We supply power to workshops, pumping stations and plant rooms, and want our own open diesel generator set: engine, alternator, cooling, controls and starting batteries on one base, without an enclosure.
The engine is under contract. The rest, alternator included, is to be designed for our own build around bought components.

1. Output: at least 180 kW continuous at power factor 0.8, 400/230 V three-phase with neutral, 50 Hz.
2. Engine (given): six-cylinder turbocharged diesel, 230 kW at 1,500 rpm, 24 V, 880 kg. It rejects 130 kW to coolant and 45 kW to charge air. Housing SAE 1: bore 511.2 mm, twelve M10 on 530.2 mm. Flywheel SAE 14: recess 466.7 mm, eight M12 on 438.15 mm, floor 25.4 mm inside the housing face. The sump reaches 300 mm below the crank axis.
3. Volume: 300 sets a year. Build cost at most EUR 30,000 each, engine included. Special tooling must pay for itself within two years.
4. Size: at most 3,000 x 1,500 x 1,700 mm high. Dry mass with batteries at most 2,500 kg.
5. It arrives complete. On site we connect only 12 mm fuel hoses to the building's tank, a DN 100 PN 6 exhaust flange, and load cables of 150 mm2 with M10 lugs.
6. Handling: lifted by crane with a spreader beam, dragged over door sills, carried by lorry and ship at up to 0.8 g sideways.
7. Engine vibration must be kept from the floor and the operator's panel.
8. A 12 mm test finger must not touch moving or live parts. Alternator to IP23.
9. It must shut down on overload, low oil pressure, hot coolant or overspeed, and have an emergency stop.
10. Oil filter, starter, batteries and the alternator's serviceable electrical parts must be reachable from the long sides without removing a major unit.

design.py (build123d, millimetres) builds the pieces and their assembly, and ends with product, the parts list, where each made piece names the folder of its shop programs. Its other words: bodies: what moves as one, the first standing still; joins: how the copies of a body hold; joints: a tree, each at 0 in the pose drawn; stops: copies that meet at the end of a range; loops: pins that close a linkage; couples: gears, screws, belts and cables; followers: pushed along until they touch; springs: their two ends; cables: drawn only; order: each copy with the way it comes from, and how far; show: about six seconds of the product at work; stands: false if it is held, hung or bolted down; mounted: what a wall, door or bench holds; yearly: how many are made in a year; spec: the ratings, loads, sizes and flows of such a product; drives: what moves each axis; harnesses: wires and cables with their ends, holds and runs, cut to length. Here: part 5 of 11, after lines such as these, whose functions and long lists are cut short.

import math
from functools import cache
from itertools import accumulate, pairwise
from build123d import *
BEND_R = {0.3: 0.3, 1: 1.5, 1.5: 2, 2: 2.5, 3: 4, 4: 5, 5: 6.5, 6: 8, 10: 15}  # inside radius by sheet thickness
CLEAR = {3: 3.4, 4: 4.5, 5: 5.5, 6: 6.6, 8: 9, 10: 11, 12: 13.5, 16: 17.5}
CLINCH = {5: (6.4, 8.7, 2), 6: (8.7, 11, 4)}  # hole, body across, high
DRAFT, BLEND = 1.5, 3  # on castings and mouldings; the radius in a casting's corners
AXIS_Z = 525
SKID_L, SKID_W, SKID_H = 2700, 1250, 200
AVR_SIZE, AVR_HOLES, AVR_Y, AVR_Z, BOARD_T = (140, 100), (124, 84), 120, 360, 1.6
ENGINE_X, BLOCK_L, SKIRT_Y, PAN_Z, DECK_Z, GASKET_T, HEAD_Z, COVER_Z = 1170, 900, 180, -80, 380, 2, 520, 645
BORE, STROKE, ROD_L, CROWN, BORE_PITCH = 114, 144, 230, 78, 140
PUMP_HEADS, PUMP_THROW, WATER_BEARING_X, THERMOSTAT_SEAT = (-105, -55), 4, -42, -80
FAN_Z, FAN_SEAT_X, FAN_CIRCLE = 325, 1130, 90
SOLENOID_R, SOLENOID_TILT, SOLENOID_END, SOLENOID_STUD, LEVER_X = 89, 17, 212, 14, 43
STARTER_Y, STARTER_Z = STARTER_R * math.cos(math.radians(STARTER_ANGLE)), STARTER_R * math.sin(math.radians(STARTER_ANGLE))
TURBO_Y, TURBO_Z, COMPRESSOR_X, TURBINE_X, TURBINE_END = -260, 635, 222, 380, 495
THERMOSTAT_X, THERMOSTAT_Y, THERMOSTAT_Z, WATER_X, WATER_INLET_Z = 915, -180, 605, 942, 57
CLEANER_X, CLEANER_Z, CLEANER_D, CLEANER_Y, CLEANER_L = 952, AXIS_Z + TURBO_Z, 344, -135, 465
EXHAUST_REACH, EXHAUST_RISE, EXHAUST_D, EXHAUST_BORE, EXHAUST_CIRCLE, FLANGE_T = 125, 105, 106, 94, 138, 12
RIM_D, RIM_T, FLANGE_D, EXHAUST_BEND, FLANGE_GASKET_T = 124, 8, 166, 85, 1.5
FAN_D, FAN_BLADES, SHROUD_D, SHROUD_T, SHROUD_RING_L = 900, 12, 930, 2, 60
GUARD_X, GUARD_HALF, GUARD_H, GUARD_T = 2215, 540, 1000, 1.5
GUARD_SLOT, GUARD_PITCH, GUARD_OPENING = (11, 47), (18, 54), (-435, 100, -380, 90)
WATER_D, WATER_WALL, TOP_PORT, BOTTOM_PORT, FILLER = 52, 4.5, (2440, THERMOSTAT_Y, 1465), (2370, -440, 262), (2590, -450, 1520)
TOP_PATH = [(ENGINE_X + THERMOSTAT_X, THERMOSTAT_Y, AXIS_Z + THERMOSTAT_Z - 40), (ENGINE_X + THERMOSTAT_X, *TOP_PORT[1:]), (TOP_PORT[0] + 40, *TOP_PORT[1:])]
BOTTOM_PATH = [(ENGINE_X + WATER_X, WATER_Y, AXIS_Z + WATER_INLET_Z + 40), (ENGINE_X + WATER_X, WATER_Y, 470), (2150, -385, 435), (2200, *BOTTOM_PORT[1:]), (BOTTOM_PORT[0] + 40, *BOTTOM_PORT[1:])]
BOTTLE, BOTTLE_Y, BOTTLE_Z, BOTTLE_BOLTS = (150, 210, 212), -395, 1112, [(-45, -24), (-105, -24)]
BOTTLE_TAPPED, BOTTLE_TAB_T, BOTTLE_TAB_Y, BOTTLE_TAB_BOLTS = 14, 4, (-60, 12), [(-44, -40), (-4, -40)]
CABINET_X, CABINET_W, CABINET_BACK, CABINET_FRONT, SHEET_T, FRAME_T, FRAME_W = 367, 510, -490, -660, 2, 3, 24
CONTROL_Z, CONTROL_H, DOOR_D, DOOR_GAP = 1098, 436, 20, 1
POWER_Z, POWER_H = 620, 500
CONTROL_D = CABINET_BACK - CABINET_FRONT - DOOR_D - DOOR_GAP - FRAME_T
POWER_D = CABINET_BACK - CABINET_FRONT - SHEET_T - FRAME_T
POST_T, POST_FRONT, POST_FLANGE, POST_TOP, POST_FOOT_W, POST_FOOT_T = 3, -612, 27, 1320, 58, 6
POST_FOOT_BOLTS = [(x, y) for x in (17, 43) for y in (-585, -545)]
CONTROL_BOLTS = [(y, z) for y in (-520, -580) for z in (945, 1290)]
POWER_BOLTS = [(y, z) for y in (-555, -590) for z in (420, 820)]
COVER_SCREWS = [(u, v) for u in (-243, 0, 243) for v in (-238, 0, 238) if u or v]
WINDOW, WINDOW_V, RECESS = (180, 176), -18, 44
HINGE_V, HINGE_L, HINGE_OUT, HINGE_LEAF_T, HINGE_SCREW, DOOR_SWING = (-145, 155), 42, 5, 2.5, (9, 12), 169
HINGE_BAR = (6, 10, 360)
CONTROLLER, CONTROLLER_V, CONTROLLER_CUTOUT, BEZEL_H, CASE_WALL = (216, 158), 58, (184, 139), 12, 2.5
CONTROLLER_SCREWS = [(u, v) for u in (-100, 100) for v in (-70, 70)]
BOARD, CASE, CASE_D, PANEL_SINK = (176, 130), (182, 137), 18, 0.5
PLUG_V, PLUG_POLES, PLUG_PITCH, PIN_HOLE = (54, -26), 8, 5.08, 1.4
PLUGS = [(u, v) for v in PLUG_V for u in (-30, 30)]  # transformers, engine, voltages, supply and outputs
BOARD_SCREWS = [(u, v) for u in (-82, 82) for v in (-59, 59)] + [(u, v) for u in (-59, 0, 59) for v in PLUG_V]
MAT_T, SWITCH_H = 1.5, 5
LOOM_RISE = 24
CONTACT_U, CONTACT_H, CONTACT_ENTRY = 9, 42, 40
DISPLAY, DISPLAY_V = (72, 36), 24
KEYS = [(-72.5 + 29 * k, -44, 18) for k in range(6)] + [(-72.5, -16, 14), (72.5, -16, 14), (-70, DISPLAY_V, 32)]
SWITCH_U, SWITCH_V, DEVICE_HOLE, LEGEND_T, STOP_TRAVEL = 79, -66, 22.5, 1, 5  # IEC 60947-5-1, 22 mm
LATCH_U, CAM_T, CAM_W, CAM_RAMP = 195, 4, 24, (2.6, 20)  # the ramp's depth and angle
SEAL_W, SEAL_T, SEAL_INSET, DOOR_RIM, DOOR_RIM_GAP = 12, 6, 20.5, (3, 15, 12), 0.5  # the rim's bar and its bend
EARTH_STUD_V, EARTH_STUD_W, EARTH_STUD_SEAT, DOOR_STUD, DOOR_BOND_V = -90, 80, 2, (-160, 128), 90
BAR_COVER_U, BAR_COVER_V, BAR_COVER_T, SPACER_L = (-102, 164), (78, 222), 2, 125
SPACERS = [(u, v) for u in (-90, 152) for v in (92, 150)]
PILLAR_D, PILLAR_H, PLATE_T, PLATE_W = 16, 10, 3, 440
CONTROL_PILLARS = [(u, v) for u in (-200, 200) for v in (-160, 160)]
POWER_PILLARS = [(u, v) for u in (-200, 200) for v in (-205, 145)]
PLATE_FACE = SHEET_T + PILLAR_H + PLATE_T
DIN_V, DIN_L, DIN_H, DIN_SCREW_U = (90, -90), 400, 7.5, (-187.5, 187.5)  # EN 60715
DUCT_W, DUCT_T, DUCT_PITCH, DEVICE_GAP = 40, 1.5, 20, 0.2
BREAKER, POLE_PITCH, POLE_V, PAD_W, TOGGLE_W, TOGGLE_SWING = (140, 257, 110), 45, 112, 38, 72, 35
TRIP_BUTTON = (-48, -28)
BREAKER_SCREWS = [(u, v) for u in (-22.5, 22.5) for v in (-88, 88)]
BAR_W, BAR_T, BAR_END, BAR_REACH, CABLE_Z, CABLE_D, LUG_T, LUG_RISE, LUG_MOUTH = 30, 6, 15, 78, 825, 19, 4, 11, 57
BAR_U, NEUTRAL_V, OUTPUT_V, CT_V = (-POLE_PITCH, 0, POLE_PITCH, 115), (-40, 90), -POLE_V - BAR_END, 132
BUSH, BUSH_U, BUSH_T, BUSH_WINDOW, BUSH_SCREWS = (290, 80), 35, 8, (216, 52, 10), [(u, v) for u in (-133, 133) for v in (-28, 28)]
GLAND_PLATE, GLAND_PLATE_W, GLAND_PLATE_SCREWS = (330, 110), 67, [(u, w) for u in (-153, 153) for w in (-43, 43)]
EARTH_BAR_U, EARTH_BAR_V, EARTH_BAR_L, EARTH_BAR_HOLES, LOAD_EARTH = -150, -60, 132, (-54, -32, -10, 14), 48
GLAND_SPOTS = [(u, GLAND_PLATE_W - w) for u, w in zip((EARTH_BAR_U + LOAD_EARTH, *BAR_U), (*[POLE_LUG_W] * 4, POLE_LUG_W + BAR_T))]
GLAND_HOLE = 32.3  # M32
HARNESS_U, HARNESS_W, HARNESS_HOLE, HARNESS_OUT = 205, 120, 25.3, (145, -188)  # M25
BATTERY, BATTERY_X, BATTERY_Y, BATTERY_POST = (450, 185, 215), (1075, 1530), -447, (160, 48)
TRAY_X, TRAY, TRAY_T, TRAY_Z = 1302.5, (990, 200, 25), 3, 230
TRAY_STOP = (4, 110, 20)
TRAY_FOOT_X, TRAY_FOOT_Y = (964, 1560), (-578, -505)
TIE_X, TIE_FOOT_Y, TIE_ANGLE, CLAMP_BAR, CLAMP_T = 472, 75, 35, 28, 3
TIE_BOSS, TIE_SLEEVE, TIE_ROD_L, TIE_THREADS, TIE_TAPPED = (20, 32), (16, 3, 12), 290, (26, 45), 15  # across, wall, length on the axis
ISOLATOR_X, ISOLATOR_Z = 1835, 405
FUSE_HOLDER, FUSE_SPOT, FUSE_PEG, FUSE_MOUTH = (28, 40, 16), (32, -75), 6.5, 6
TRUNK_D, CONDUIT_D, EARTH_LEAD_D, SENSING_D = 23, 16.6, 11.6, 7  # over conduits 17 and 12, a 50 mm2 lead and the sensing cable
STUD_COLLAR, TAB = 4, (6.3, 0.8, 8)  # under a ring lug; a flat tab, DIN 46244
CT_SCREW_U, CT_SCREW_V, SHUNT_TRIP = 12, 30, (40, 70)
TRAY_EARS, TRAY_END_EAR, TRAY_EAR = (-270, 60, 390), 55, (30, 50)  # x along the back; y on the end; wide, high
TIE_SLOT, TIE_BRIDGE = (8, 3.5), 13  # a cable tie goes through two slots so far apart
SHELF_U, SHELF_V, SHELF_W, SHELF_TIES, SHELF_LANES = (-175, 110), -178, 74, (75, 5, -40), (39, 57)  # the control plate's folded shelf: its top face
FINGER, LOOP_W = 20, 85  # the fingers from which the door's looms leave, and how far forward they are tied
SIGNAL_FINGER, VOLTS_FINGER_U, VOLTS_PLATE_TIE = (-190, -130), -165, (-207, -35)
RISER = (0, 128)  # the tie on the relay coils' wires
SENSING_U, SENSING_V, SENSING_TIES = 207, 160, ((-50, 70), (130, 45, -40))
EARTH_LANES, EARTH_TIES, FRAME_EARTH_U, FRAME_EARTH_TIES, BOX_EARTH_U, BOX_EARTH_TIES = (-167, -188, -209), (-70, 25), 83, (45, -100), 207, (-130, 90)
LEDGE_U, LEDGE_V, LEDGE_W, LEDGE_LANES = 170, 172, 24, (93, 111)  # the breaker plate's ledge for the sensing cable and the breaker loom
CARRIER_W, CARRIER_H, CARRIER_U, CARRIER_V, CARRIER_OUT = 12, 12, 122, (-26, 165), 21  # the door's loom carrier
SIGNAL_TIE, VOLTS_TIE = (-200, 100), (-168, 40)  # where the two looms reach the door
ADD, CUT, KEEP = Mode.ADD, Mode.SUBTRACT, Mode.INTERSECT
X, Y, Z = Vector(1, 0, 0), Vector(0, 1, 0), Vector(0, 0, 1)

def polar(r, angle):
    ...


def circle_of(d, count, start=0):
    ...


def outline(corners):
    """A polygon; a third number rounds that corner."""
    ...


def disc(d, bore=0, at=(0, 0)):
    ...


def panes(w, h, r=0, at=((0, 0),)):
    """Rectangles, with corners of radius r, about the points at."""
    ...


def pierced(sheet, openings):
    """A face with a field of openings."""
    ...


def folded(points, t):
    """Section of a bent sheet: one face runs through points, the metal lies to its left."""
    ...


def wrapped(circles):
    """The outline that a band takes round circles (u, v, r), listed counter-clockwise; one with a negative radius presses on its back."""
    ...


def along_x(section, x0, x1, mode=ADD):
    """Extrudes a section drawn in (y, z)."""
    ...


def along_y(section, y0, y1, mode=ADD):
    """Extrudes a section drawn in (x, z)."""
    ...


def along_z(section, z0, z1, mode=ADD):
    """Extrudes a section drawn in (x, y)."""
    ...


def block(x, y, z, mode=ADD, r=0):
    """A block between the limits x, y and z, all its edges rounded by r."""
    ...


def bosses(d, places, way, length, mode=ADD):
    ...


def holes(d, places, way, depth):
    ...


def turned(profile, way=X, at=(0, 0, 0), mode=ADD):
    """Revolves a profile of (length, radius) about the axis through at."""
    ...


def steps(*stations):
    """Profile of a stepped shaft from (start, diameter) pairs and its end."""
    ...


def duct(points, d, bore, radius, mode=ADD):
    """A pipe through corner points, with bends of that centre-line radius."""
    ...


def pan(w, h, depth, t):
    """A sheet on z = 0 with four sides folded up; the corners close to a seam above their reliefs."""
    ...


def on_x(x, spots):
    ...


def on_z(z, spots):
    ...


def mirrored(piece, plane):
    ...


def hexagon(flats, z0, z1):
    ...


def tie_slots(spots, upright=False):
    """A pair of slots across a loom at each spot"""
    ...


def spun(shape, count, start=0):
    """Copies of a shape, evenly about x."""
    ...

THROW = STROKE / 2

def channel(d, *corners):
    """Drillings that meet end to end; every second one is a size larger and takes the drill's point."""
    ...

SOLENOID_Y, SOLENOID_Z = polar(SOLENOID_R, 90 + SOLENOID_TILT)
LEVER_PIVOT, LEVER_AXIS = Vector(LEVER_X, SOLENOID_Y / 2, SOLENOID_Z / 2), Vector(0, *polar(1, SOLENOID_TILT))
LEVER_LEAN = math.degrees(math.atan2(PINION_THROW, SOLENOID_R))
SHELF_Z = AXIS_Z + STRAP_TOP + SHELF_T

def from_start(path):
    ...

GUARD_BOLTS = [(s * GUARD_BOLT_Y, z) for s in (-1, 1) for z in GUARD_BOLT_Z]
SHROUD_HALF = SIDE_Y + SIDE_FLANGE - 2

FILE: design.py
@cache
def make_grille():
    """Stone guard on the air outlet"""
    spots = [(GUARD_PITCH[0] * (i - 28), 160 * (k - 2.5)) for i in range(57) for k in range(6)]
    with BuildPart() as part:
        along_x(pierced(panes(2 * SHROUD_HALF, GUARD_H), [panes(12, 148, at=spots), *[disc(CLEAR[8], at=p) for p in GUARD_BOLTS]]), 0, GUARD_T)
    return part.part


@cache
def make_fan():
    """Pusher fan: cambered, twisted blades on a steel centre; from its seat."""
    def section(r, chord, angle):
        with BuildSketch() as sketch:
            with BuildLine():
                ThreePointArc((-chord / 2, 0), (0, 9), (chord / 2, 0))
                Line((chord / 2, 0), (chord / 2, -3))
                ThreePointArc((chord / 2, -3), (0, 4), (-chord / 2, -3))
                Line((-chord / 2, -3), (-chord / 2, 0))
            make_face()
        return Pos(0, 0, r) * Rot(0, 0, 90 + angle) * sketch.sketch.face().outer_wire()

    with BuildPart() as part:
        turned([(0, 25), (0, 130), (-30, 150), (-30, 165), (34, 165), (34, 150), (5, 130), (5, 25)])
        add(spun(Solid.make_loft([section(152, 70, 44), section(FAN_D / 2 - 7, 170, 26)], ruled=True), FAN_BLADES, 2))
        holes(CLEAR[10], on_x(0, circle_of(FAN_CIRCLE, 6)), X, 5)
    return part.part


@cache
def make_water_hose(top):
    with BuildPart() as part:
        duct(from_start(TOP_PATH if top else BOTTOM_PATH), WATER_D + 2 * WATER_WALL, WATER_D, 70 if top else 58)
    return part.part


@cache
def make_bottle():
    """Overflow bottle with bevelled corners, sunk ribs, a cap and a dip tube; from the foot of its back."""
    deep, wide, high = BOTTLE

    def body(wall, z0, z1, mode):
        x, y, cut = deep / 2 - wall, wide / 2 - wall, 22 - wall / 2
        quarter = [(x, y - cut), (x - cut, y)]
        corners = [(s * u - deep / 2, t * v, 14 - wall) for s, t, way in ((1, 1, 1), (-1, 1, -1), (-1, -1, 1), (1, -1, -1)) for u, v in quarter[::way]]
        prism = Solid.extrude(Pos(0, 0, z0) * outline(corners).face(), Z * (z1 - z0))
        add(prism.fillet(12 - wall, prism.edges().filter_by(Plane.XY)), mode=mode)

    with BuildPart() as part:
        body(0, 0, high, ADD)
        for spots, z0, z1 in (((-8, 24), 20, 105), ((-8, 24), 140, high - 20), ((-48,), 45, 105), ((62,), 20, high - 20)):
            along_x(panes(14, z1 - z0, 5, [(y, (z0 + z1) / 2) for y in spots]), -deep, 2.5 - deep, CUT)
        along_x(panes(70, 5, 2, [(12, 122)]), -deep, 1.5 - deep, CUT)
        for side in (-1, 1):
            along_y(panes(12, high - 40, 5, [(x, high / 2) for x in (-100, -75, -50)]), *sorted((side * wide / 2, side * (wide / 2 - 2.5))), CUT)
        turned(steps((high - 2, 44), (high + 8, 56), high + 24), Z, (-deep / 2, 0, 0))
        body(5, BOTTLE_TAPPED + 2, high - 3, CUT)
        holes(38, [(-deep / 2, 0, high - 4)], Z, 14)
        bosses(9, [(-deep / 2, 0, 24)], Z, high - 12)
        channel(6, (-deep / 2, -28, high + 16), (-deep / 2, 0, high + 16), (-deep / 2, 0, 24))
        holes(6, on_z(0, BOTTLE_BOLTS), Z, BOTTLE_TAPPED)
    return part.part


@cache
def make_bottle_bracket():
    """Angle with one leg on the guard; from the foot of the bottle's back."""
    with BuildPart() as part:
        along_y(folded([(0, -62), (0, 0), (-125, 0)], BOTTLE_TAB_T), *BOTTLE_TAB_Y)
        holes(CLEAR[6], on_z(0, BOTTLE_BOLTS), -Z, BOTTLE_TAB_T)
        holes(CLEAR[6], on_x(0, BOTTLE_TAB_BOLTS), -X, BOTTLE_TAB_T)
    return part.part


# ---------------------------------------------------------------- cabinet: posts
POST_Z = SKID_H + POST_FOOT_T
POST_MID = (POST_FRONT + CABINET_BACK) / 2


@cache
def make_post():
    """The left post, from the foot of its rear edge on the face that takes the boxes."""
    front = POST_FRONT - CABINET_BACK
    with BuildPart() as part:
        along_z(folded([(-POST_FLANGE, front), (0, front), (0, 0)], POST_T), 0, POST_TOP - POST_Z)
        holes(CLEAR[8], [(0, y - CABINET_BACK, z - POST_Z) for y, z in CONTROL_BOLTS + POWER_BOLTS], -X, POST_T)
    return part.part


@cache
def make_right_post():
    return mirrored(make_post(), Plane.YZ)


@cache
def make_post_gusset():
    reach = POST_FOOT_W - POST_T
    with BuildPart() as part:
        along_y([(0, 0), (0, 660), (-4, 660), (-reach, 170), (-reach, 0)], -POST_T / 2, POST_T / 2)
    return part.part


@cache
def make_post_foot():
    with BuildPart() as part:
        block((-POST_FOOT_W, 0), (POST_FRONT - POST_MID, CABINET_BACK - POST_MID), (-POST_FOOT_T / 2, POST_FOOT_T / 2))
        holes(CLEAR[8], [(-x, y - POST_MID, -POST_FOOT_T / 2) for x, y in POST_FOOT_BOLTS], Z, POST_FOOT_T)
    return part.part


# ---------------------------------------------------------------- cabinet: boxes, in u, v, w from the middle of their backs
HINGE_W = CONTROL_D + FRAME_T + DOOR_GAP / 2
HINGE_U = -CABINET_W / 2 - HINGE_OUT
HINGE_SCREW_V = [v + s * HINGE_SCREW[1] for v in HINGE_V for s in (-1, 1)]
DOOR_W = CABINET_BACK - CABINET_FRONT


def box(height, depth, centre_z, bolts):
    pan(CABINET_W, height, depth, SHEET_T)
    holes(CLEAR[8], [(-CABINET_W / 2, z - centre_z, CABINET_BACK - y) for y, z in bolts], X, CABINET_W)


@cache
def make_control_box():
    with BuildPart() as part:
        box(CONTROL_H, CONTROL_D, CONTROL_Z, CONTROL_BOLTS)
        holes(CLEAR[4], [(-CABINET_W / 2, v, HINGE_W - HINGE_SCREW[0]) for v in HINGE_SCREW_V], X, SHEET_T)
        holes(HARNESS_HOLE, [(HARNESS_U, -CONTROL_H / 2, HARNESS_W)], Y, SHEET_T)
        holes(HARNESS_HOLE, [(*HARNESS_OUT, 0)], Z, SHEET_T)  # engine harness
    return part.part


@cache
def make_power_box():
    with BuildPart() as part:
        box(POWER_H, POWER_D, POWER_Z, POWER_BOLTS)
        along_z(panes(*BUSH_WINDOW, [(BUSH_U, CABLE_Z - POWER_Z)]), 0, SHEET_T, CUT)
        holes(CLINCH[5][0], [(BUSH_U + u, CABLE_Z - POWER_Z + v, 0) for u, v in BUSH_SCREWS], Z, SHEET_T)
        along_y(panes(GLAND_PLATE[0] - 50, GLAND_PLATE[1] - 40, 8, [(0, GLAND_PLATE_W)]), -POWER_H / 2, SHEET_T - POWER_H / 2, CUT)
        holes(CLINCH[5][0], [(u, -POWER_H / 2, GLAND_PLATE_W + w) for u, w in GLAND_PLATE_SCREWS], Y, SHEET_T)
        holes(HARNESS_HOLE, [(HARNESS_U, POWER_H / 2, HARNESS_W)], -Y, SHEET_T)
    return part.part


def frame(height):
    along_z(panes(CABINET_W, height, 2), 0, FRAME_T)
    along_z(panes(CABINET_W - 2 * FRAME_W, height - 2 * FRAME_W, 6), 0, FRAME_T, CUT)


@cache
def make_control_frame():
    with BuildPart() as part:
        frame(CONTROL_H)
    return part.part


@cache
def make_power_frame():
    with BuildPart() as part:
        frame(POWER_H)
        holes(CLINCH[6][0], on_z(0, COVER_SCREWS), Z, FRAME_T)
    return part.part


@cache
def make_pillar():
    """Welded to a box's back"""
    with BuildPart() as part:
        along_z(disc(PILLAR_D, 6), 0, PILLAR_H)
    return part.part


@cache
def make_cover():
    with BuildPart() as part:
        along_z(panes(CABINET_W, POWER_H, 2), 0, SHEET_T)
        along_z(panes(*WINDOW, 2.5, [(0, WINDOW_V)]), 0, SHEET_T, CUT)
        holes(CLEAR[6], on_z(0, COVER_SCREWS), Z, SHEET_T)
    return part.part

@cache
def make_recess():
    """Well behind the cover's window, that closes round the breaker's face."""
    with BuildPart() as part:
        pan(WINDOW[0] + 2 * SHEET_T, WINDOW[1] + 2 * SHEET_T, RECESS, SHEET_T)
        along_z(panes(BREAKER[0] + 2, 152, 2), 0, SHEET_T, CUT)
    return part.part


@cache
def make_door():
    """From the middle of its face; the returns point to -w."""
    with BuildPart() as part:
        pan(CABINET_W, CONTROL_H, DOOR_D, SHEET_T)
        mirror(about=Plane.XY, mode=Mode.REPLACE)
        along_z(panes(*CONTROLLER_CUTOUT, 2, [(0, CONTROLLER_V)]), -SHEET_T, 0, CUT)
        holes(CLEAR[3], [(u, CONTROLLER_V + v, 0) for u, v in CONTROLLER_SCREWS], -Z, SHEET_T)
        holes(DEVICE_HOLE, [(-SWITCH_U, SWITCH_V, 0), (SWITCH_U, SWITCH_V, 0), (LATCH_U, 0, 0)], -Z, SHEET_T)
        holes(CLEAR[4], [(-CABINET_W / 2, v, HINGE_W + HINGE_SCREW[0] - DOOR_W) for v in HINGE_SCREW_V], X, SHEET_T)
    return part.part


def seal_line(grow):
    """The line on which the rim meets the door's seal, or one beside it."""
    return panes(CABINET_W - 2 * (SEAL_INSET - grow), CONTROL_H - 2 * (SEAL_INSET - grow), DOOR_RIM[2] + grow)


@cache
def make_door_rim():
    """Flat bar on the control box's frame, butted at the bottom, that sinks a third into the seal"""
    thick, high, _ = DOOR_RIM
    with BuildPart() as part:
        along_z(seal_line(thick / 2), 0, high)
        along_z(seal_line(-thick / 2), 0, high, CUT)
        block((-DOOR_RIM_GAP / 2, DOOR_RIM_GAP / 2), (-CONTROL_H, 0), (0, high), CUT)
    return part.part


@cache
def make_door_seal():
    """Foam gasket at its free thickness"""
    with BuildPart() as part:
        along_z(seal_line(SEAL_W / 2), 0, SEAL_T)
        along_z(seal_line(-SEAL_W / 2), 0, SEAL_T, CUT)
    return part.part


@cache
def make_hinge_leaf(on_door):
    """About the pin, which lies along z."""
    way, half, face = -1 if on_door else 1, HINGE_L / 2, HINGE_OUT - HINGE_LEAF_T
    with BuildPart() as part:
        block((face, HINGE_OUT), (way * 4.2, way * 16), (-half, half))
        for z0, z1 in ((-7, 7),) if on_door else ((-half, -7.1), (7.1, half)):
            along_z(disc(8), z0, z1)
            block((0, HINGE_OUT), (way * 0.5, way * 4.2), (z0, z1))
        if on_door:
            holes(4.05, [(0, 0, -7)], Z, 14)
        else:
            bosses(4, [(0, 0, -half)], Z, HINGE_L)
        holes(CLEAR[4], [(face, way * HINGE_SCREW[0], s * HINGE_SCREW[1]) for s in (-1, 1)], X, HINGE_LEAF_T)
    return part.part


@cache
def make_hinge_bar():
    """Stiffens the sheet behind both hinges, and takes their screws; from the sheet, at the door's middle"""
    thick, wide, long = HINGE_BAR
    with BuildPart() as part:
        block((0, thick), (-wide / 2, wide / 2), (-long / 2, long / 2))
        holes(4, [(0, 0, v) for v in HINGE_SCREW_V], X, thick)
    return part.part


DEVICE_L = 24  # threaded barrel of the latch and of the 22 mm devices


def device_head(collar, high):
    turned([(-DEVICE_L, 6.05), (-DEVICE_L, 11), (0, 11), (0, collar / 2), (high, collar / 2, 1.5), (high, 6.05)], Z)


@cache
def make_latch_body():
    with BuildPart() as part:
        device_head(30, 6)
    return part.part


@cache
def make_latch_knob():
    """Wing knob and spindle, with a square for the cam."""
    with BuildPart() as part:
        turned(steps((-DEVICE_L, 12), (6.1, 24), 18), Z)
        along_y([(-24, 16), (-10, 8), (10, 8), (24, 16), (24, 28, 4), (-24, 28, 4)], -3, 3)
        along_z(panes(8, 8), -DEVICE_L - CAM_T, -DEVICE_L)
        holes(5, [(0, 0, -DEVICE_L - CAM_T)], Z, 12)
    return part.part


CAM_TIP = CABINET_W / 2 - LATCH_U - 9 - CAM_W / 2


def latch_blank():
    along_z(wrapped([(0, 0, CAM_W / 2), (CAM_TIP, 0, CAM_W / 2)]), -CAM_T, 0)
    along_z(panes(8.1, 8.1), -CAM_T, 0, CUT)


@cache
def make_latch_cam():
    """A ramp along its sides and round its tip draws the door into its seal"""
    deep, angle = CAM_RAMP
    flat = CAM_W / 2 - deep / math.tan(math.radians(angle))
    with BuildPart() as ramped:
        along_x([(-CAM_W / 2, -CAM_T), (CAM_W / 2, -CAM_T), (CAM_W / 2, -deep), (flat, 0), (-flat, 0), (-CAM_W / 2, -deep)], -CAM_W, CAM_TIP)
        turned([(-CAM_T, 0), (-CAM_T, CAM_W / 2), (-deep, CAM_W / 2), (0, flat), (0, 0)], Z, (CAM_TIP, 0, 0))
    with BuildPart() as part:
        latch_blank()
        add(ramped.part, mode=KEEP)
    return part.part


@cache
def make_device_nut():
    with BuildPart() as part:
        hexagon(27, 0, 5)
        holes(22, [(0, 0, 0)], Z, 5)
    return part.part


@cache
def make_contact_block():
    """Collar and two contacts behind a 22 mm device, from the door's inner face"""
    with BuildPart() as part:
        along_z(panes(32, CONTACT_H, 3), 0, 24)
        along_z(panes(12, CONTACT_H, at=[(-CONTACT_U, 0), (CONTACT_U, 0)]), 24, 52)
        holes(22, [(0, 0, 0)], Z, 24)
        for end in (-1, 1):
            holes(3.5, [(s * CONTACT_U, end * CONTACT_H / 2, CONTACT_ENTRY) for s in (-1, 1)], Y * -end, 2)
            holes(6, [(s * CONTACT_U, end * (CONTACT_H / 2 - 7), 52) for s in (-1, 1)], -Z, 4)
    return part.part


@cache
def make_device_body():
    with BuildPart() as part:
        device_head(30, 11)
    return part.part


@cache
def make_selector_knob():
    with BuildPart() as part:
        turned([(-DEVICE_L + 1, 0), (-DEVICE_L + 1, 6), (11.1, 6), (11.1, 12), (15, 12, 2), (15, 0)], Z)
        along_z(wrapped([(0, -15, 4.5), (0, 13, 3)]), 14, 29)
    return part.part


@cache
def make_stop_button():
    """Mushroom, 40 across."""
    skirt = 11 + STOP_TRAVEL
    with BuildPart() as part:
        turned([(-14, 0), (-14, 6), (skirt, 6), (skirt, 14), (skirt + 8, 14), (skirt + 9, 20), (skirt + 18, 20, 4), (skirt + 20, 0)], Z)
    return part.part


@cache
def make_legend_plate():
    with BuildPart() as part:
        along_z(panes(64, 62, 4, [(0, -7)]), 0, LEGEND_T)
        holes(DEVICE_HOLE, [(0, 0, 0)], Z, LEGEND_T)
    return part.part


# ---------------------------------------------------------------- controller, from the door's face
@cache
def make_bezel():
    inner, (wide, high) = BEZEL_H - CASE_WALL, CONTROLLER
    with BuildPart() as part:
        extrude(panes(wide, high, 10), BEZEL_H, taper=DRAFT)
        fillet(part.edges().group_by(Axis.Z)[-1], 4)
        extrude(Plane.XY.offset(BEZEL_H - PANEL_SINK) * panes(wide - 28, high - 28, 5), PANEL_SINK, taper=-60, mode=CUT)
        fillet(part.edges().filter_by_position(Axis.Z, BEZEL_H - PANEL_SINK, BEZEL_H - PANEL_SINK), 2)
        extrude(panes(wide - 2 * CASE_WALL, high - 2 * CASE_WALL, 10 - CASE_WALL), inner, taper=DRAFT, mode=CUT)
        fillet(part.edges().filter_by_position(Axis.Z, inner, inner), 1.5)
        for spot in on_z(0, CONTROLLER_SCREWS + BOARD_SCREWS):
            turned([(0, 0), (0, 2.9), (inner, 3, 0.7), (inner, 3.8), (inner + 1, 3.8), (inner + 1, 0)], Z, spot)
            turned([(0, 0), (0, 1.16), (inner + PANEL_SINK, 1.04, 0.6), (inner + PANEL_SINK, 0)], Z, spot, CUT)
        along_z(panes(*DISPLAY, 2, [(0, DISPLAY_V)]), inner, BEZEL_H, CUT)
        for u, v, d in KEYS:
            holes(d + 0.6, [(u, v, inner)], Z, CASE_WALL)
    return part.part


@cache
def make_keypad():
    """Silicone mat between the board and the bezel; each key stands on a thin skirt, with a post over its switch."""
    inner, top, post = BEZEL_H - CASE_WALL, BEZEL_H + 1.5, SWITCH_H + 0.3
    with BuildPart() as part:
        along_z(panes(BOARD[0] + 4, BOARD[1], 4), 0, MAT_T)
        along_z(panes(DISPLAY[0] + 10, DISPLAY[1] + 10, 1, [(0, DISPLAY_V)]), 0, MAT_T, CUT)
        along_z(panes(PLUG_POLES * PLUG_PITCH + 2, 5, 1, PLUGS), 0, MAT_T, CUT)
        holes(7, on_z(0, BOARD_SCREWS), Z, MAT_T)
        for u, v, d in KEYS:
            r = d / 2
            turned([(MAT_T, 0), (MAT_T, r + 2.6), (inner, r + 1), (inner, r), (top, r, 1), (top, 0)], Z, (u, v, 0))
            turned([(0, 0), (0, r + 1.9), (inner - 1.5, r + 0.3), (inner - 1.5, r - 2), (top - 2.5, r - 2.1), (top - 2.5, 2.2), (post, 2), (post, 0)], Z, (u, v, 0), CUT)
    return part.part


@cache
def make_display():
    with BuildPart() as part:
        along_z(panes(DISPLAY[0] + 8, DISPLAY[1] + 8), 0, BEZEL_H - CASE_WALL)
        along_z(panes(DISPLAY[0] - 0.4, DISPLAY[1] - 0.4, 2), 0, BEZEL_H - 2 * PANEL_SINK)
    return part.part


@cache
def make_controller_board():
    with BuildPart() as part:
        along_z(panes(*BOARD, 3), 0, BOARD_T)
        holes(3.2, on_z(0, BOARD_SCREWS), Z, BOARD_T)
        holes(PIN_HOLE, [(u + pole, v, 0) for u, v in PLUGS for pole in POLES], Z, BOARD_T)
    return part.part


PLUG_FRONT, PLUG_ENTRY = 8.3, LOOM_RISE + SHEET_T - BOARD_T
POLES = [PLUG_PITCH * (k - (PLUG_POLES - 1) / 2) for k in range(PLUG_POLES)]


@cache
def make_controller_plug():
    """Header and screw plug, from the middle of the pins; the wires go in from +y"""
    wide = PLUG_POLES * PLUG_PITCH
    with BuildPart() as part:
        block((-wide / 2 - 1, wide / 2 + 1), (-4.3, 4.3), (0, 12))
        block((-wide / 2, wide / 2), (-4.3, PLUG_FRONT), (12, 31))
        along_z(panes(0.9, 0.9, at=[(u, 0) for u in POLES]), -3.5, 0)
        holes(3.2, [(u, PLUG_FRONT, PLUG_ENTRY) for u in POLES], -Y, 2)
        holes(3.6, [(u, 2, 31) for u in POLES], -Z, 2)
    return part.part


@cache
def make_controller_case():
    """Its flange clamps the door against the bezel; from the door's inner face"""
    back = Plane.XY.reverse()
    with BuildPart() as part:
        extrude(back * panes(*CASE, 6), CASE_D, taper=DRAFT)
        fillet(part.edges().group_by(Axis.Z)[0], 4)
        along_z(panes(CONTROLLER[0] - 4, CONTROLLER[1] - 6, 6), -CASE_WALL, 0)
        extrude(back * panes(CASE[0] - 2 * CASE_WALL, CASE[1] - 2 * CASE_WALL, 6 - CASE_WALL), CASE_D - CASE_WALL, taper=DRAFT, mode=CUT)
        fillet(part.edges().filter_by_position(Axis.Z, CASE_WALL - CASE_D, CASE_WALL - CASE_D), 1.5)
        along_z(panes(PLUG_POLES * PLUG_PITCH + 4, 14.6, 1, [(u, v + math.copysign(2, v)) for u, v in PLUGS]), -CASE_D, CASE_WALL - CASE_D, CUT)
        holes(CLEAR[3], on_z(0, CONTROLLER_SCREWS), -Z, CASE_WALL)
    return part.part


# ---------------------------------------------------------------- inside the boxes
BREAKER_Z = POWER_Z + WINDOW_V
BAR_TOP = CABLE_Z - LUG_RISE - BREAKER_Z  # over the breaker's middle
OUTPUT_HOLES = (OUTPUT_V + BAR_END, OUTPUT_V + BAR_END + 30)
RAIL_NUTS = [(u, v) for v in (*DIN_V, 0) for u in DIN_SCREW_U]
BREAKER_PLATE_NUTS = [(u, WINDOW_V + v) for u, v in BREAKER_SCREWS] + [(EARTH_BAR_U + u, EARTH_BAR_V) for u in EARTH_BAR_HOLES]


@cache
def make_control_plate():
    """With a shelf for the incoming looms, a finger for each of the door's, and slots for ties"""
    (u, v), tie, foot = SIGNAL_FINGER, LOOP_W - PLATE_FACE, SHELF_V - PLATE_T
    root, (back, front) = u + BEND_R[PLATE_T] + PLATE_T + 2, SHELF_LANES
    with BuildPart() as part:
        along_z(panes(PLATE_W, 345, 4), -PLATE_T, 0)
        along_z(panes(PLATE_W, FINGER + 8, 1.5, [(root - PLATE_W / 2, v)]), -PLATE_T, 0, CUT)
        along_y(folded([(u, tie + 9), (u, -PLATE_T), (root, -PLATE_T)], PLATE_T), v - FINGER / 2, v + FINGER / 2)
        along_x(panes(6, 6, 1, [(v + s * FINGER / 2, tie) for s in (-1, 1)]), u, u + PLATE_T, CUT)
        along_x(folded([(foot, SHELF_W - PLATE_FACE), (foot, -PLATE_T), (foot + 12, -PLATE_T)], PLATE_T), *SHELF_U)
        block((VOLTS_FINGER_U - FINGER / 2, VOLTS_FINGER_U + FINGER / 2), (foot, SHELF_V), (SHELF_W - PLATE_FACE, tie + 9))
        along_y(panes(6, 6, 1, [(VOLTS_FINGER_U + s * FINGER / 2, tie) for s in (-1, 1)]), foot, SHELF_V, CUT)
        along_y(panes(*TIE_SLOT, 1, [(at, back - PLATE_FACE + k * (front - back) / 2) for at in SHELF_TIES for k in (-1, 1, 3)]), foot, SHELF_V, CUT)
        along_z(tie_slots([VOLTS_PLATE_TIE, RISER, *[(SENSING_U, at) for at in SENSING_TIES[0]]], True), -PLATE_T, 0, CUT)
        along_z(tie_slots([(at, SENSING_V) for at in SENSING_TIES[1]]), -PLATE_T, 0, CUT)
        holes(CLEAR[6], on_z(0, CONTROL_PILLARS), -Z, PLATE_T)
        holes(CLINCH[5][0], on_z(0, RAIL_NUTS), -Z, PLATE_T)
    return part.part


@cache
def make_power_plate():
    """With slots for the earth leads' ties, and a folded ledge under the grommet"""
    back, front = LEDGE_LANES
    with BuildPart() as part:
        along_z(panes(PLATE_W, 385, 4, [(0, -30)]), -PLATE_T, 0)
        along_x(folded([(LEDGE_V - 12, -PLATE_T), (LEDGE_V, -PLATE_T), (LEDGE_V, front + 2)], PLATE_T), LEDGE_U - LEDGE_W / 2, LEDGE_U + LEDGE_W / 2)
        along_y(panes(*TIE_SLOT, 1, [(LEDGE_U, back - PLATE_FACE + k * (front - back) / 2) for k in (-1, 1, 3)]), LEDGE_V - PLATE_T, LEDGE_V, CUT)
        holes(CLEAR[6], on_z(0, POWER_PILLARS), -Z, PLATE_T)
        holes(CLINCH[6][0], on_z(0, BREAKER_PLATE_NUTS), -Z, PLATE_T)
        holes(CLEAR[8], [(BAR_U[3], WINDOW_V + v, 0) for v in NEUTRAL_V], -Z, PLATE_T)
        holes(CLEAR[5], on_z(0, SPACERS), -Z, PLATE_T)
        holes(CLEAR[10], [(EARTH_BAR_U + LOAD_EARTH, EARTH_BAR_V, 0)], -Z, PLATE_T)
        along_z(tie_slots([(u, v) for u in EARTH_TIES for v in EARTH_LANES]), -PLATE_T, 0, CUT)
        along_z(tie_slots([(FRAME_EARTH_U, v) for v in FRAME_EARTH_TIES] + [(BOX_EARTH_U, v) for v in BOX_EARTH_TIES], True), -PLATE_T, 0, CUT)
    return part.part


@cache
def make_din_rail():
    """Top hat 35 x 7.5, EN 60715"""
    half = [(13.5, 0), (13.5, DIN_H - 1), (17.5, DIN_H - 1), (17.5, DIN_H), (12.5, DIN_H), (12.5, 1)]
    with BuildPart() as part:
        along_x(half + [(-v, w) for v, w in half[::-1]], -DIN_L / 2, DIN_L / 2)
        along_z(panes(15, 5.3, 2.6, [(DIN_SCREW_U[0] + 25 * k, 0) for k in range(16)]), 0, 1, CUT)
    return part.part


def entries(width, poles):
    """Where the wires go into each end of a rail device."""
    return [width / poles * (k - (poles - 1) / 2) for k in range(poles)]


@cache
def make_rail_device(width, height, shoulder, nose, poles):
    """A device with a DIN foot, from the face of the rail's lips: wires go in at both ends, under screws in its shoulders"""
    with BuildPart() as part:
        along_x(panes(height, shoulder + 4, at=[(0, shoulder / 2 - 2)]), -width / 2, width / 2)
        along_x(panes(min(45, height / 2), nose, at=[(0, nose / 2)]), -width / 2, width / 2)
        along_x([(-17.6, 0), (17.6, 0), (17.6, -1.1), (16, -1.1), (16, -4), (-16.9, -4), (-16.9, -1.1), (-17.6, -1.1)], -width / 2, width / 2, CUT)
        for s in (-1, 1):
            holes(5, [(u, s * (height / 2 - 7), shoulder) for u in entries(width, poles)], -Z, 5)
            holes(4.5, [(u, s * height / 2, LOOM_RISE - DIN_H) for u in entries(width, poles)], Y * -s, 2)
    return part.part


@cache
def make_wire_duct():
    """Slotted, 40 x 40"""
    with BuildPart() as part:
        along_x(panes(DUCT_W, DUCT_W, at=[(0, DUCT_W / 2)]), -DIN_L / 2, DIN_L / 2)
        along_x(panes(DUCT_W - 2 * DUCT_T, DUCT_W, at=[(0, DUCT_W / 2 + DUCT_T)]), -DIN_L / 2, DIN_L / 2, CUT)
        along_x(panes(1.2, 2, at=[(s * DUCT_W / 2, DUCT_W - 4) for s in (-1, 1)]), -DIN_L / 2, DIN_L / 2, CUT)
        along_y(panes(8, 30, at=[(DUCT_PITCH * k, 25) for k in range(-9, 10)]), -DUCT_W / 2, DUCT_W / 2, CUT)
        holes(CLEAR[5], [(u, 0, 0) for u in DIN_SCREW_U], Z, DUCT_T)
    return part.part


@cache
def make_duct_cover():
    """Snaps into the grooves of the duct's fingers; from the duct's top"""
    side = DUCT_W / 2
    half = [(side + 1.2, DUCT_T), (side + 1.2, -5), (side, -5), (side - 0.5, -3.6), (side, -3), (side, 0)]
    with BuildPart() as part:
        along_x(half + [(-v, w) for v, w in half[::-1]], -DIN_L / 2, DIN_L / 2)
    return part.part


@cache
def make_loom_carrier():
    """Frame round the controller, to which the door's looms are tied; on six feet, from the door's inner face"""
    half, (low, high), top = CARRIER_W / 2, CARRIER_V, -CARRIER_H
    head = [(high + CARRIER_OUT, top), (high + CARRIER_OUT, 0)]
    cross = VOLTS_TIE[1] + CARRIER_OUT
    with BuildPart() as part:
        for u, start, rest in ((SIGNAL_TIE[0], SIGNAL_TIE[1] - CARRIER_W, head), (VOLTS_TIE[0], VOLTS_TIE[1] - CARRIER_W, [(cross, top)]),
                               (-CARRIER_U, low - CARRIER_OUT, [(high, top)]), (CARRIER_U, low - CARRIER_OUT, head)):
            along_x(folded([(start, 0), (start, top), *rest], SHEET_T), u - half, u + half)
        for v, left, right in ((high, SIGNAL_TIE[0], CARRIER_U), (low, -CARRIER_U, CARRIER_U), (cross, VOLTS_TIE[0], -CARRIER_U)):
            block((left - half, right + half), (v - half, v + half), (top, top + SHEET_T))
    return part.part


@cache
def make_conduit_gland():
    """M25: it grips the engine harness's conduit; from the box's outer face"""
    with BuildPart() as part:
        turned(steps((-10, 25), (0, 29), 30), Z)
        hexagon(30, 0, 7)
        holes(18, [(0, 0, -10)], Z, 40)
        holes(TRUNK_D, [(0, 0, 30)], -Z, 26)
    return part.part


@cache
def make_gland_nut():
    with BuildPart() as part:
        hexagon(30, 0, 5)
        holes(25, [(0, 0, 0)], Z, 5)
    return part.part


@cache
def make_breaker():
    """Moulded case, 400 A frame, three poles; from the middle of its back."""
    wide, high, deep = BREAKER
    poles = [(u, s * POLE_V) for u in BAR_U[:3] for s in (-1, 1)]
    with BuildPart() as part:
        along_z(panes(wide, high, 3), 0, deep - 12)
        along_z(panes(wide, 150, 3), 0, deep)
        along_z(panes(54, 96, 5), 0, deep + 5)
        along_z(panes(34, 36, at=poles), PAD_W, deep, CUT)
        along_z(panes(35, 41.5), TOGGLE_W - 16, deep + 5, CUT)
        bosses(8, [(-17.5, 0, TOGGLE_W)], X, 35)
        holes(10, on_z(PAD_W, poles), -Z, 20)
        holes(CLEAR[6], on_z(0, BREAKER_SCREWS), Z, deep)
        holes(13, on_z(deep - 28, BREAKER_SCREWS), Z, 28)
        holes(8, [(*TRIP_BUTTON, deep)], -Z, 6)
        holes(9, [(u, 60, deep) for u in (-25, 25)], -Z, 6)  # the cover's screws
        along_z(panes(24, 4, 1.5, [(0, -64)]), deep - 2, deep, CUT)
        along_z(panes(wide, 1.2, at=[(0, v) for v in (-71, 68)]), deep - 0.8, deep, CUT)
        along_z(panes(36, 18, 2, [(0, 32)]), deep + 3, deep + 5, CUT)  # window of the position flag
        along_x(panes(24, 16, 2, [SHUNT_TRIP]), wide / 2, wide / 2 + 6)  # the shunt trip's terminals
        holes(3.5, [(wide / 2 + 6, SHUNT_TRIP[0] + v, SHUNT_TRIP[1]) for v in (-4, 4)], -X, 2)
    return part.part


@cache
def make_toggle():
    """About its pivot."""
    with BuildPart() as part:
        along_x([(-12, -12, 8), (12, -12, 8), (12, 30), (7, 38), (6, 86, 3), (-6, 86, 3), (-7, 38), (-12, 30)], -17, 17)
        holes(8.1, [(-17, 0, 0)], X, 34)
    return part.part


@cache
def make_trip_button():
    with BuildPart() as part:
        turned([(-6, 0), (-6, 4), (1, 4, 1), (1, 0)], Z)
    return part.part


def bent_bar(start, fixings):
    """Rises from start and turns toward the operator, to take a lug on top."""
    along_x(folded([(start, 0), (BAR_TOP, 0), (BAR_TOP, BAR_REACH)], BAR_T), -BAR_W / 2, BAR_W / 2)
    holes(CLEAR[10], [(0, BAR_TOP, BAR_REACH - BAR_END)], -Y, BAR_T)
    holes(CLEAR[10], [(0, start + BAR_END, 0)], Z, BAR_T)
    if fixings:
        holes(CLEAR[8], [(0, v, 0) for v in fixings], Z, BAR_T)


@cache
def make_line_bar():
    with BuildPart() as part:
        bent_bar(POLE_V - BAR_END, ())
    return part.part


@cache
def make_neutral_bar():
    """Takes the load's neutral, level with the breaker's lower poles: bar end 30"""
    with BuildPart() as part:
        bent_bar(OUTPUT_V, NEUTRAL_V)
        holes(CLEAR[10], [(0, OUTPUT_HOLES[1], 0)], Z, BAR_T)
    return part.part


@cache
def make_earth_bar():
    """Four ways for the set's own leads, and an M10 stud for the load's protective conductor"""
    with BuildPart() as part:
        block((-EARTH_BAR_L / 2, EARTH_BAR_L / 2), (-BAR_W / 2, BAR_W / 2), (0, BAR_T))
        holes(CLEAR[6], [(u, 0, 0) for u in EARTH_BAR_HOLES], Z, BAR_T)
        holes(CLEAR[10], [(LOAD_EARTH, 0, 0)], Z, BAR_T)
    return part.part


@cache
def make_current_transformer():
    """400/5 A, for poles at 45; from the bar's back"""
    with BuildPart() as part:
        along_y(panes(43, 54, 4, [(0, BAR_T / 2)]), 0, 38)
        along_y(panes(BAR_W + 1, BAR_T + 1, at=[(0, (BAR_T + 1) / 2)]), 0, 38, CUT)
        holes(4, [(0, 19, BAR_T)], Z, 30)
        holes(4.5, [(s * CT_SCREW_U, CT_SCREW_V, BAR_T / 2 + 27) for s in (-1, 1)], -Z, 2)  # S2 and S1
    return part.part


@cache
def make_insulator():
    """Stand-off with an M8 insert at each end"""
    with BuildPart() as part:
        turned([(0, 0), (0, 15), (8, 15), (12, 19), (PAD_W - 12, 19), (PAD_W - 8, 15), (PAD_W, 15), (PAD_W, 0)], Z)
        holes(8, [(0, 0, 0), (0, 0, PAD_W - 14)], Z, 14)
    return part.part


@cache
def make_spacer():
    """Insulating pillar with an M5 insert at each end"""
    with BuildPart() as part:
        hexagon(12, 0, SPACER_L)
        holes(5, [(0, 0, 0), (0, 0, SPACER_L - 12)], Z, 12)
    return part.part


@cache
def make_bar_cover():
    """Keeps fingers off the line side, which is live while the breaker is open"""
    with BuildPart() as part:
        along_z([(u, v, 6) for u, v in zip(BAR_COVER_U + BAR_COVER_U[::-1], sorted(BAR_COVER_V * 2))], 0, BAR_COVER_T)
        holes(CLEAR[5], on_z(0, SPACERS), Z, BAR_COVER_T)
    return part.part


@cache
def make_gland_plate():
    """Aluminium, with holes for the load's five cables"""
    with BuildPart() as part:
        along_z(panes(*GLAND_PLATE, 5), 0, PLATE_T)
        holes(CLEAR[5], on_z(0, GLAND_PLATE_SCREWS), Z, PLATE_T)
        holes(GLAND_HOLE, on_z(0, GLAND_SPOTS), Z, PLATE_T)
    return part.part


@cache
def make_grommet(hole, grip, bore):
    """Rubber, from the first face of what it sits in; with no bore it is a blank."""
    with BuildPart() as part:
        turned([(-2, bore / 2), (-2, hole / 2 + 2), (0, hole / 2 + 2), (0, hole / 2), (grip, hole / 2), (grip, hole / 2 + 0.7), (grip + 2, hole / 2 - 0.5), (grip + 2, bore / 2)], Z)
    return part.part


# ---------------------------------------------------------------- batteries
POST_H, CLAMP_REACH = 17, 48
TRAY_BOLTS = [(x - TRAY_X, y - BATTERY_Y) for x in TRAY_FOOT_X for y in TRAY_FOOT_Y]
TIE_TOP = (BATTERY[2] + CLAMP_T) / math.cos(math.radians(TIE_ANGLE))  # along a rod, from the tray's floor to the clamp bar's top
TIE_TOP_Y = TIE_FOOT_Y - TIE_TOP * math.sin(math.radians(TIE_ANGLE))
TIE_START = TIE_BOSS[1] - 12
ISOLATOR_BACK = TRAY_X + TRAY[0] / 2 - ISOLATOR_X


@cache
def make_battery():
    """12 V with a ribbed case and taper posts (EN 50342) along the edge away from the clamp bar, from the middle of its foot."""
    long, wide, high = BATTERY
    with BuildPart() as part:
        along_z(panes(long - 8, wide - 8, 5), 0, high - 20)
        along_z(panes(long, wide, 6), high - 24, high)
        fillet(part.edges().group_by(Axis.Z)[-1], 4)
        along_z(panes(long, wide, 6), 0, 26)
        along_z(panes(5, wide - 1, at=[(s * (long / 2 - x), 0) for s in (-1, 1) for x in (12, 26, 40)]), 20, high - 20)
        along_z(panes(250, 60, 8), high, high + 5)
        for side, foot in ((1, 19.5), (-1, 17.9)):
            turned([(0, 0), (0, 15), (2, 15), (2, foot / 2), (2 + POST_H, (foot - POST_H / 9) / 2), (2 + POST_H, 0)], Z, (side * BATTERY_POST[0], BATTERY_POST[1], high))
    return part.part


@cache
def make_post_clamp(foot):
    """On its post, with the cable's barrel toward +x."""
    with BuildPart() as part:
        along_z(wrapped([(-16, 0, 8), (0, 0, 15), (30, 0, 9), (0, 0, 15)]), 1, POST_H - 1)
        bosses(15, [(25, 0, POST_H / 2)], X, CLAMP_REACH - 25)
        holes(10, [(CLAMP_REACH, 0, POST_H / 2)], -X, 3)
        turned([(0, 0), (0, foot / 2), (POST_H, (foot - POST_H / 9) / 2), (POST_H, 0)], Z, mode=CUT)
    return part.part


@cache
def make_terminal_boot(high):
    with BuildPart() as part:
        block((-34, 46), (-21, 21), (-14, high), r=14)
        block((-31, 43), (-18, 18), (-14, high - 3), CUT, 11)
        bosses(21, [(43, 0, POST_H / 2 + 3)], X, 14)
        block((-40, 80), (-25, 25), (-14, 1), CUT)
        holes(15, [(40, 0, POST_H / 2)], X, 40)
    return part.part


@cache
def make_tray():
    with BuildPart() as part:
        pan(*TRAY, TRAY_T)
        holes(26, [(x, y, 0) for x, y in TRAY_BOLTS if abs(y) < TRAY[1] / 2], Z, TRAY_T)  # drains, and room for a socket
        wide, high = TRAY_EAR
        for across, wall, ears in ((along_y, TRAY[1] / 2, TRAY_EARS), (along_x, TRAY[0] / 2, [TRAY_END_EAR])):  # ears for cable ties
            for at in ears:
                across([(at - wide / 2, TRAY[2]), (at + wide / 2, TRAY[2]), (at + wide / 2, high, 5), (at - wide / 2, high, 5)], wall - TRAY_T, wall)
            across(tie_slots([(at, high - TIE_BRIDGE) for at in ears]), wall - TRAY_T, wall, CUT)
    return part.part


@cache
def make_tray_stop():
    """Stands between, beside and behind the batteries, so that they cannot shift on their leads"""
    with BuildPart() as part:
        along_z(panes(*TRAY_STOP[:2]), 0, TRAY_STOP[2])
    return part.part


@cache
def make_tray_foot():
    """Channel under the tray, from the rail, below the tray's middle."""
    high = TRAY_Z - SKID_H
    with BuildPart() as part:
        along_y(folded([(-25, high), (-25, 0), (25, 0), (25, high)], TRAY_T), TRAY_FOOT_Y[0] - BATTERY_Y - 16, 85)
        along_z(panes(20, 100, at=[(s * 27.5, -TRAY[1] / 2 - 50) for s in (-1, 1)]), 0, high, CUT)
        holes(CLEAR[8], [(0, y - BATTERY_Y, 0) for y in TRAY_FOOT_Y], Z, TRAY_T)
    return part.part


@cache
def make_clamp_bar():
    """Angle along the batteries' front edge, from the middle of that edge."""
    with BuildPart() as part:
        along_x(folded([(CLAMP_BAR, CLAMP_T), (-CLAMP_T, CLAMP_T), (-CLAMP_T, -16)], CLAMP_T), -TIE_X - 18, TIE_X + 18)
        along_z(panes(CLEAR[8], 13, 4, [(s * TIE_X, TIE_TOP_Y + BATTERY[1] / 2 + 1) for s in (-1, 1)]), 0, CLAMP_T, CUT)
    return part.part


def slanted_stub(d, bore, length):
    """Round stock along z whose foot is mitred to lean by the tie rods' angle."""
    rise = d * math.tan(math.radians(TIE_ANGLE))
    along_z(disc(d, bore), -rise, length)
    along_x([(-d, rise), (-d, -2 * rise), (d, -2 * rise), (d, -rise)], -d, d, CUT)


@cache
def make_tie_boss():
    """Welded to the tray's floor, and tapped for a tie rod"""
    across, length = TIE_BOSS
    with BuildPart() as part:
        slanted_stub(across, 0, length)
        turned([(0, 0), (0, 4), (TIE_TAPPED, 4), (TIE_TAPPED, 3.4), (TIE_TAPPED + 4.5, 3.4), (TIE_TAPPED + 6.5, 0)], -Z, (0, 0, length), CUT)
    return part.part


@cache
def make_tie_sleeve():
    """Welded to the clamp bar, to seat the nut square to its rod."""
    across, wall, length = TIE_SLEEVE
    with BuildPart() as part:
        slanted_stub(across, across - 2 * wall, length)
    return part.part


@cache
def make_tie_rod():
    """M8 at both ends."""
    with BuildPart() as part:
        along_z(disc(8), 0, TIE_ROD_L)
    return part.part


@cache
def make_isolator_bracket():
    """Stands against the tray's end; from the switch's middle."""
    with BuildPart() as part:
        along_z(folded([(ISOLATOR_BACK, 60), (ISOLATOR_BACK, 0), (36, 0)], TRAY_T), TRAY_Z + 8 - ISOLATOR_Z, 35)
        holes(DEVICE_HOLE, [(0, 0, 0)], Y, TRAY_T)
        holes(FUSE_PEG, on_x(ISOLATOR_BACK, [FUSE_SPOT]), X, TRAY_T)
    return part.part


@cache
def make_fuse_holder():
    """Blade fuse under a cap, on a split peg; from the bracket's face, with both tabs toward +y"""
    wide, long, high = FUSE_HOLDER
    peg = FUSE_PEG / 2
    with BuildPart() as part:
        along_z(panes(wide, long, 3), 0, high)
        along_z(panes(wide - 4, long / 2, 3), high, high + 10)
        turned([(0, 0), (0, peg), (TRAY_T, peg), (TRAY_T, peg + 0.5), (TRAY_T + 3, peg - 1), (TRAY_T + 3, 0)], -Z)
        block((-1, 1), (-FUSE_PEG, FUSE_PEG), (-TRAY_T - 3, 0), CUT)
        along_y(panes(*TAB[:2], at=[(s * FUSE_MOUTH, high / 2) for s in (-1, 1)]), long / 2, long / 2 + TAB[2])
    return part.part


@cache
def make_isolator():
    """Battery master switch: its neck passes the bracket from behind; from the bracket's inner face."""
    with BuildPart() as part:
        turned([(-42, 0), (-42, 26, 4), (0, 26), (0, 11), (16, 11), (16, 6.05), (-10, 6.05), (-10, 0)], Z)
        bosses(10, [(0, s * 14, -42) for s in (-1, 1)], -Z, 22)
        bosses(18, [(0, s * 14, -42) for s in (-1, 1)], -Z, STUD_COLLAR)
    return part.part


@cache
def make_isolator_key():
    with BuildPart() as part:
        turned(steps((-10, 12), (16.1, 16), 26), Z)
        along_x([(-8, 24), (8, 24), (20, 30), (20, 44, 4), (-20, 44, 4), (-20, 30)], -3, 3)
    return part.part

# ---------------------------------------------------------------- where every copy stands
def seats(points, way, frame=Pos()):
    """Places whose z points along way: a screw's head, a nut or a washer stands out that way."""
    return [frame * Plane(p, z_dir=way).location for p in points]


def raised(places, by):
    return [place * Pos(0, 0, by) for place in places]


def band(point, along, housing):
    return Plane(point, x_dir=housing, z_dir=along).location


def on_axis(x):
    return Pos(x, 0, AXIS_Z)


def panel(x, y, z):
    return Pos(x, y, z) * Rot(90, 0, 0)


def both_sides(x, y, z):
    """At -y as drawn, and turned round at +y."""
    return [Pos(x, -y, z), Pos(x, y, z) * Rot(0, 0, 180)]


def wall_stud(box, side, v):
    """Inside a box's left (-1) or right (1) wall."""
    return box * Plane((side * (CABINET_W / 2 - SHEET_T), v, EARTH_STUD_W), x_dir=Z * side, z_dir=X * -side).location


def crank_pin(fired):
    return polar(THROW, 90 - fired)


def wrist_z(fired):
    y, z = crank_pin(fired)
    return z + math.sqrt(ROD_L ** 2 - y ** 2)


def clip_seat(frame, point, out, reach):
    """A P-clip whose bolt stands along out, with its loop toward reach."""
    return frame * Plane(point, x_dir=reach, z_dir=out).location


SIDES = (-1, 1)
ENGINE = on_axis(ENGINE_X)
TURBO = ENGINE * Pos(0, TURBO_Y, TURBO_Z)
EXHAUST = TURBO * Pos(TURBINE_END, 0, 0)
BELLOWS = EXHAUST * Pos(EXHAUST_REACH, 0, EXHAUST_RISE + FLANGE_GASKET_T)
CLEANER = Pos(CLEANER_X, CLEANER_Y, CLEANER_Z)
SHELF = Pos(CLEANER_X, CLEANER_Y, SHELF_Z)
STARTER = ENGINE * Pos(60, STARTER_Y, STARTER_Z)
SOLENOID = STARTER * Pos(0, SOLENOID_Y, SOLENOID_Z)
LEVER = STARTER * Pos(LEVER_PIVOT) * Rot(SOLENOID_TILT, 0, 0) * Rot(0, -LEVER_LEAN, 0)
THERMOSTAT = ENGINE * Pos(THERMOSTAT_X, THERMOSTAT_Y, THERMOSTAT_Z + THERMOSTAT_SEAT)
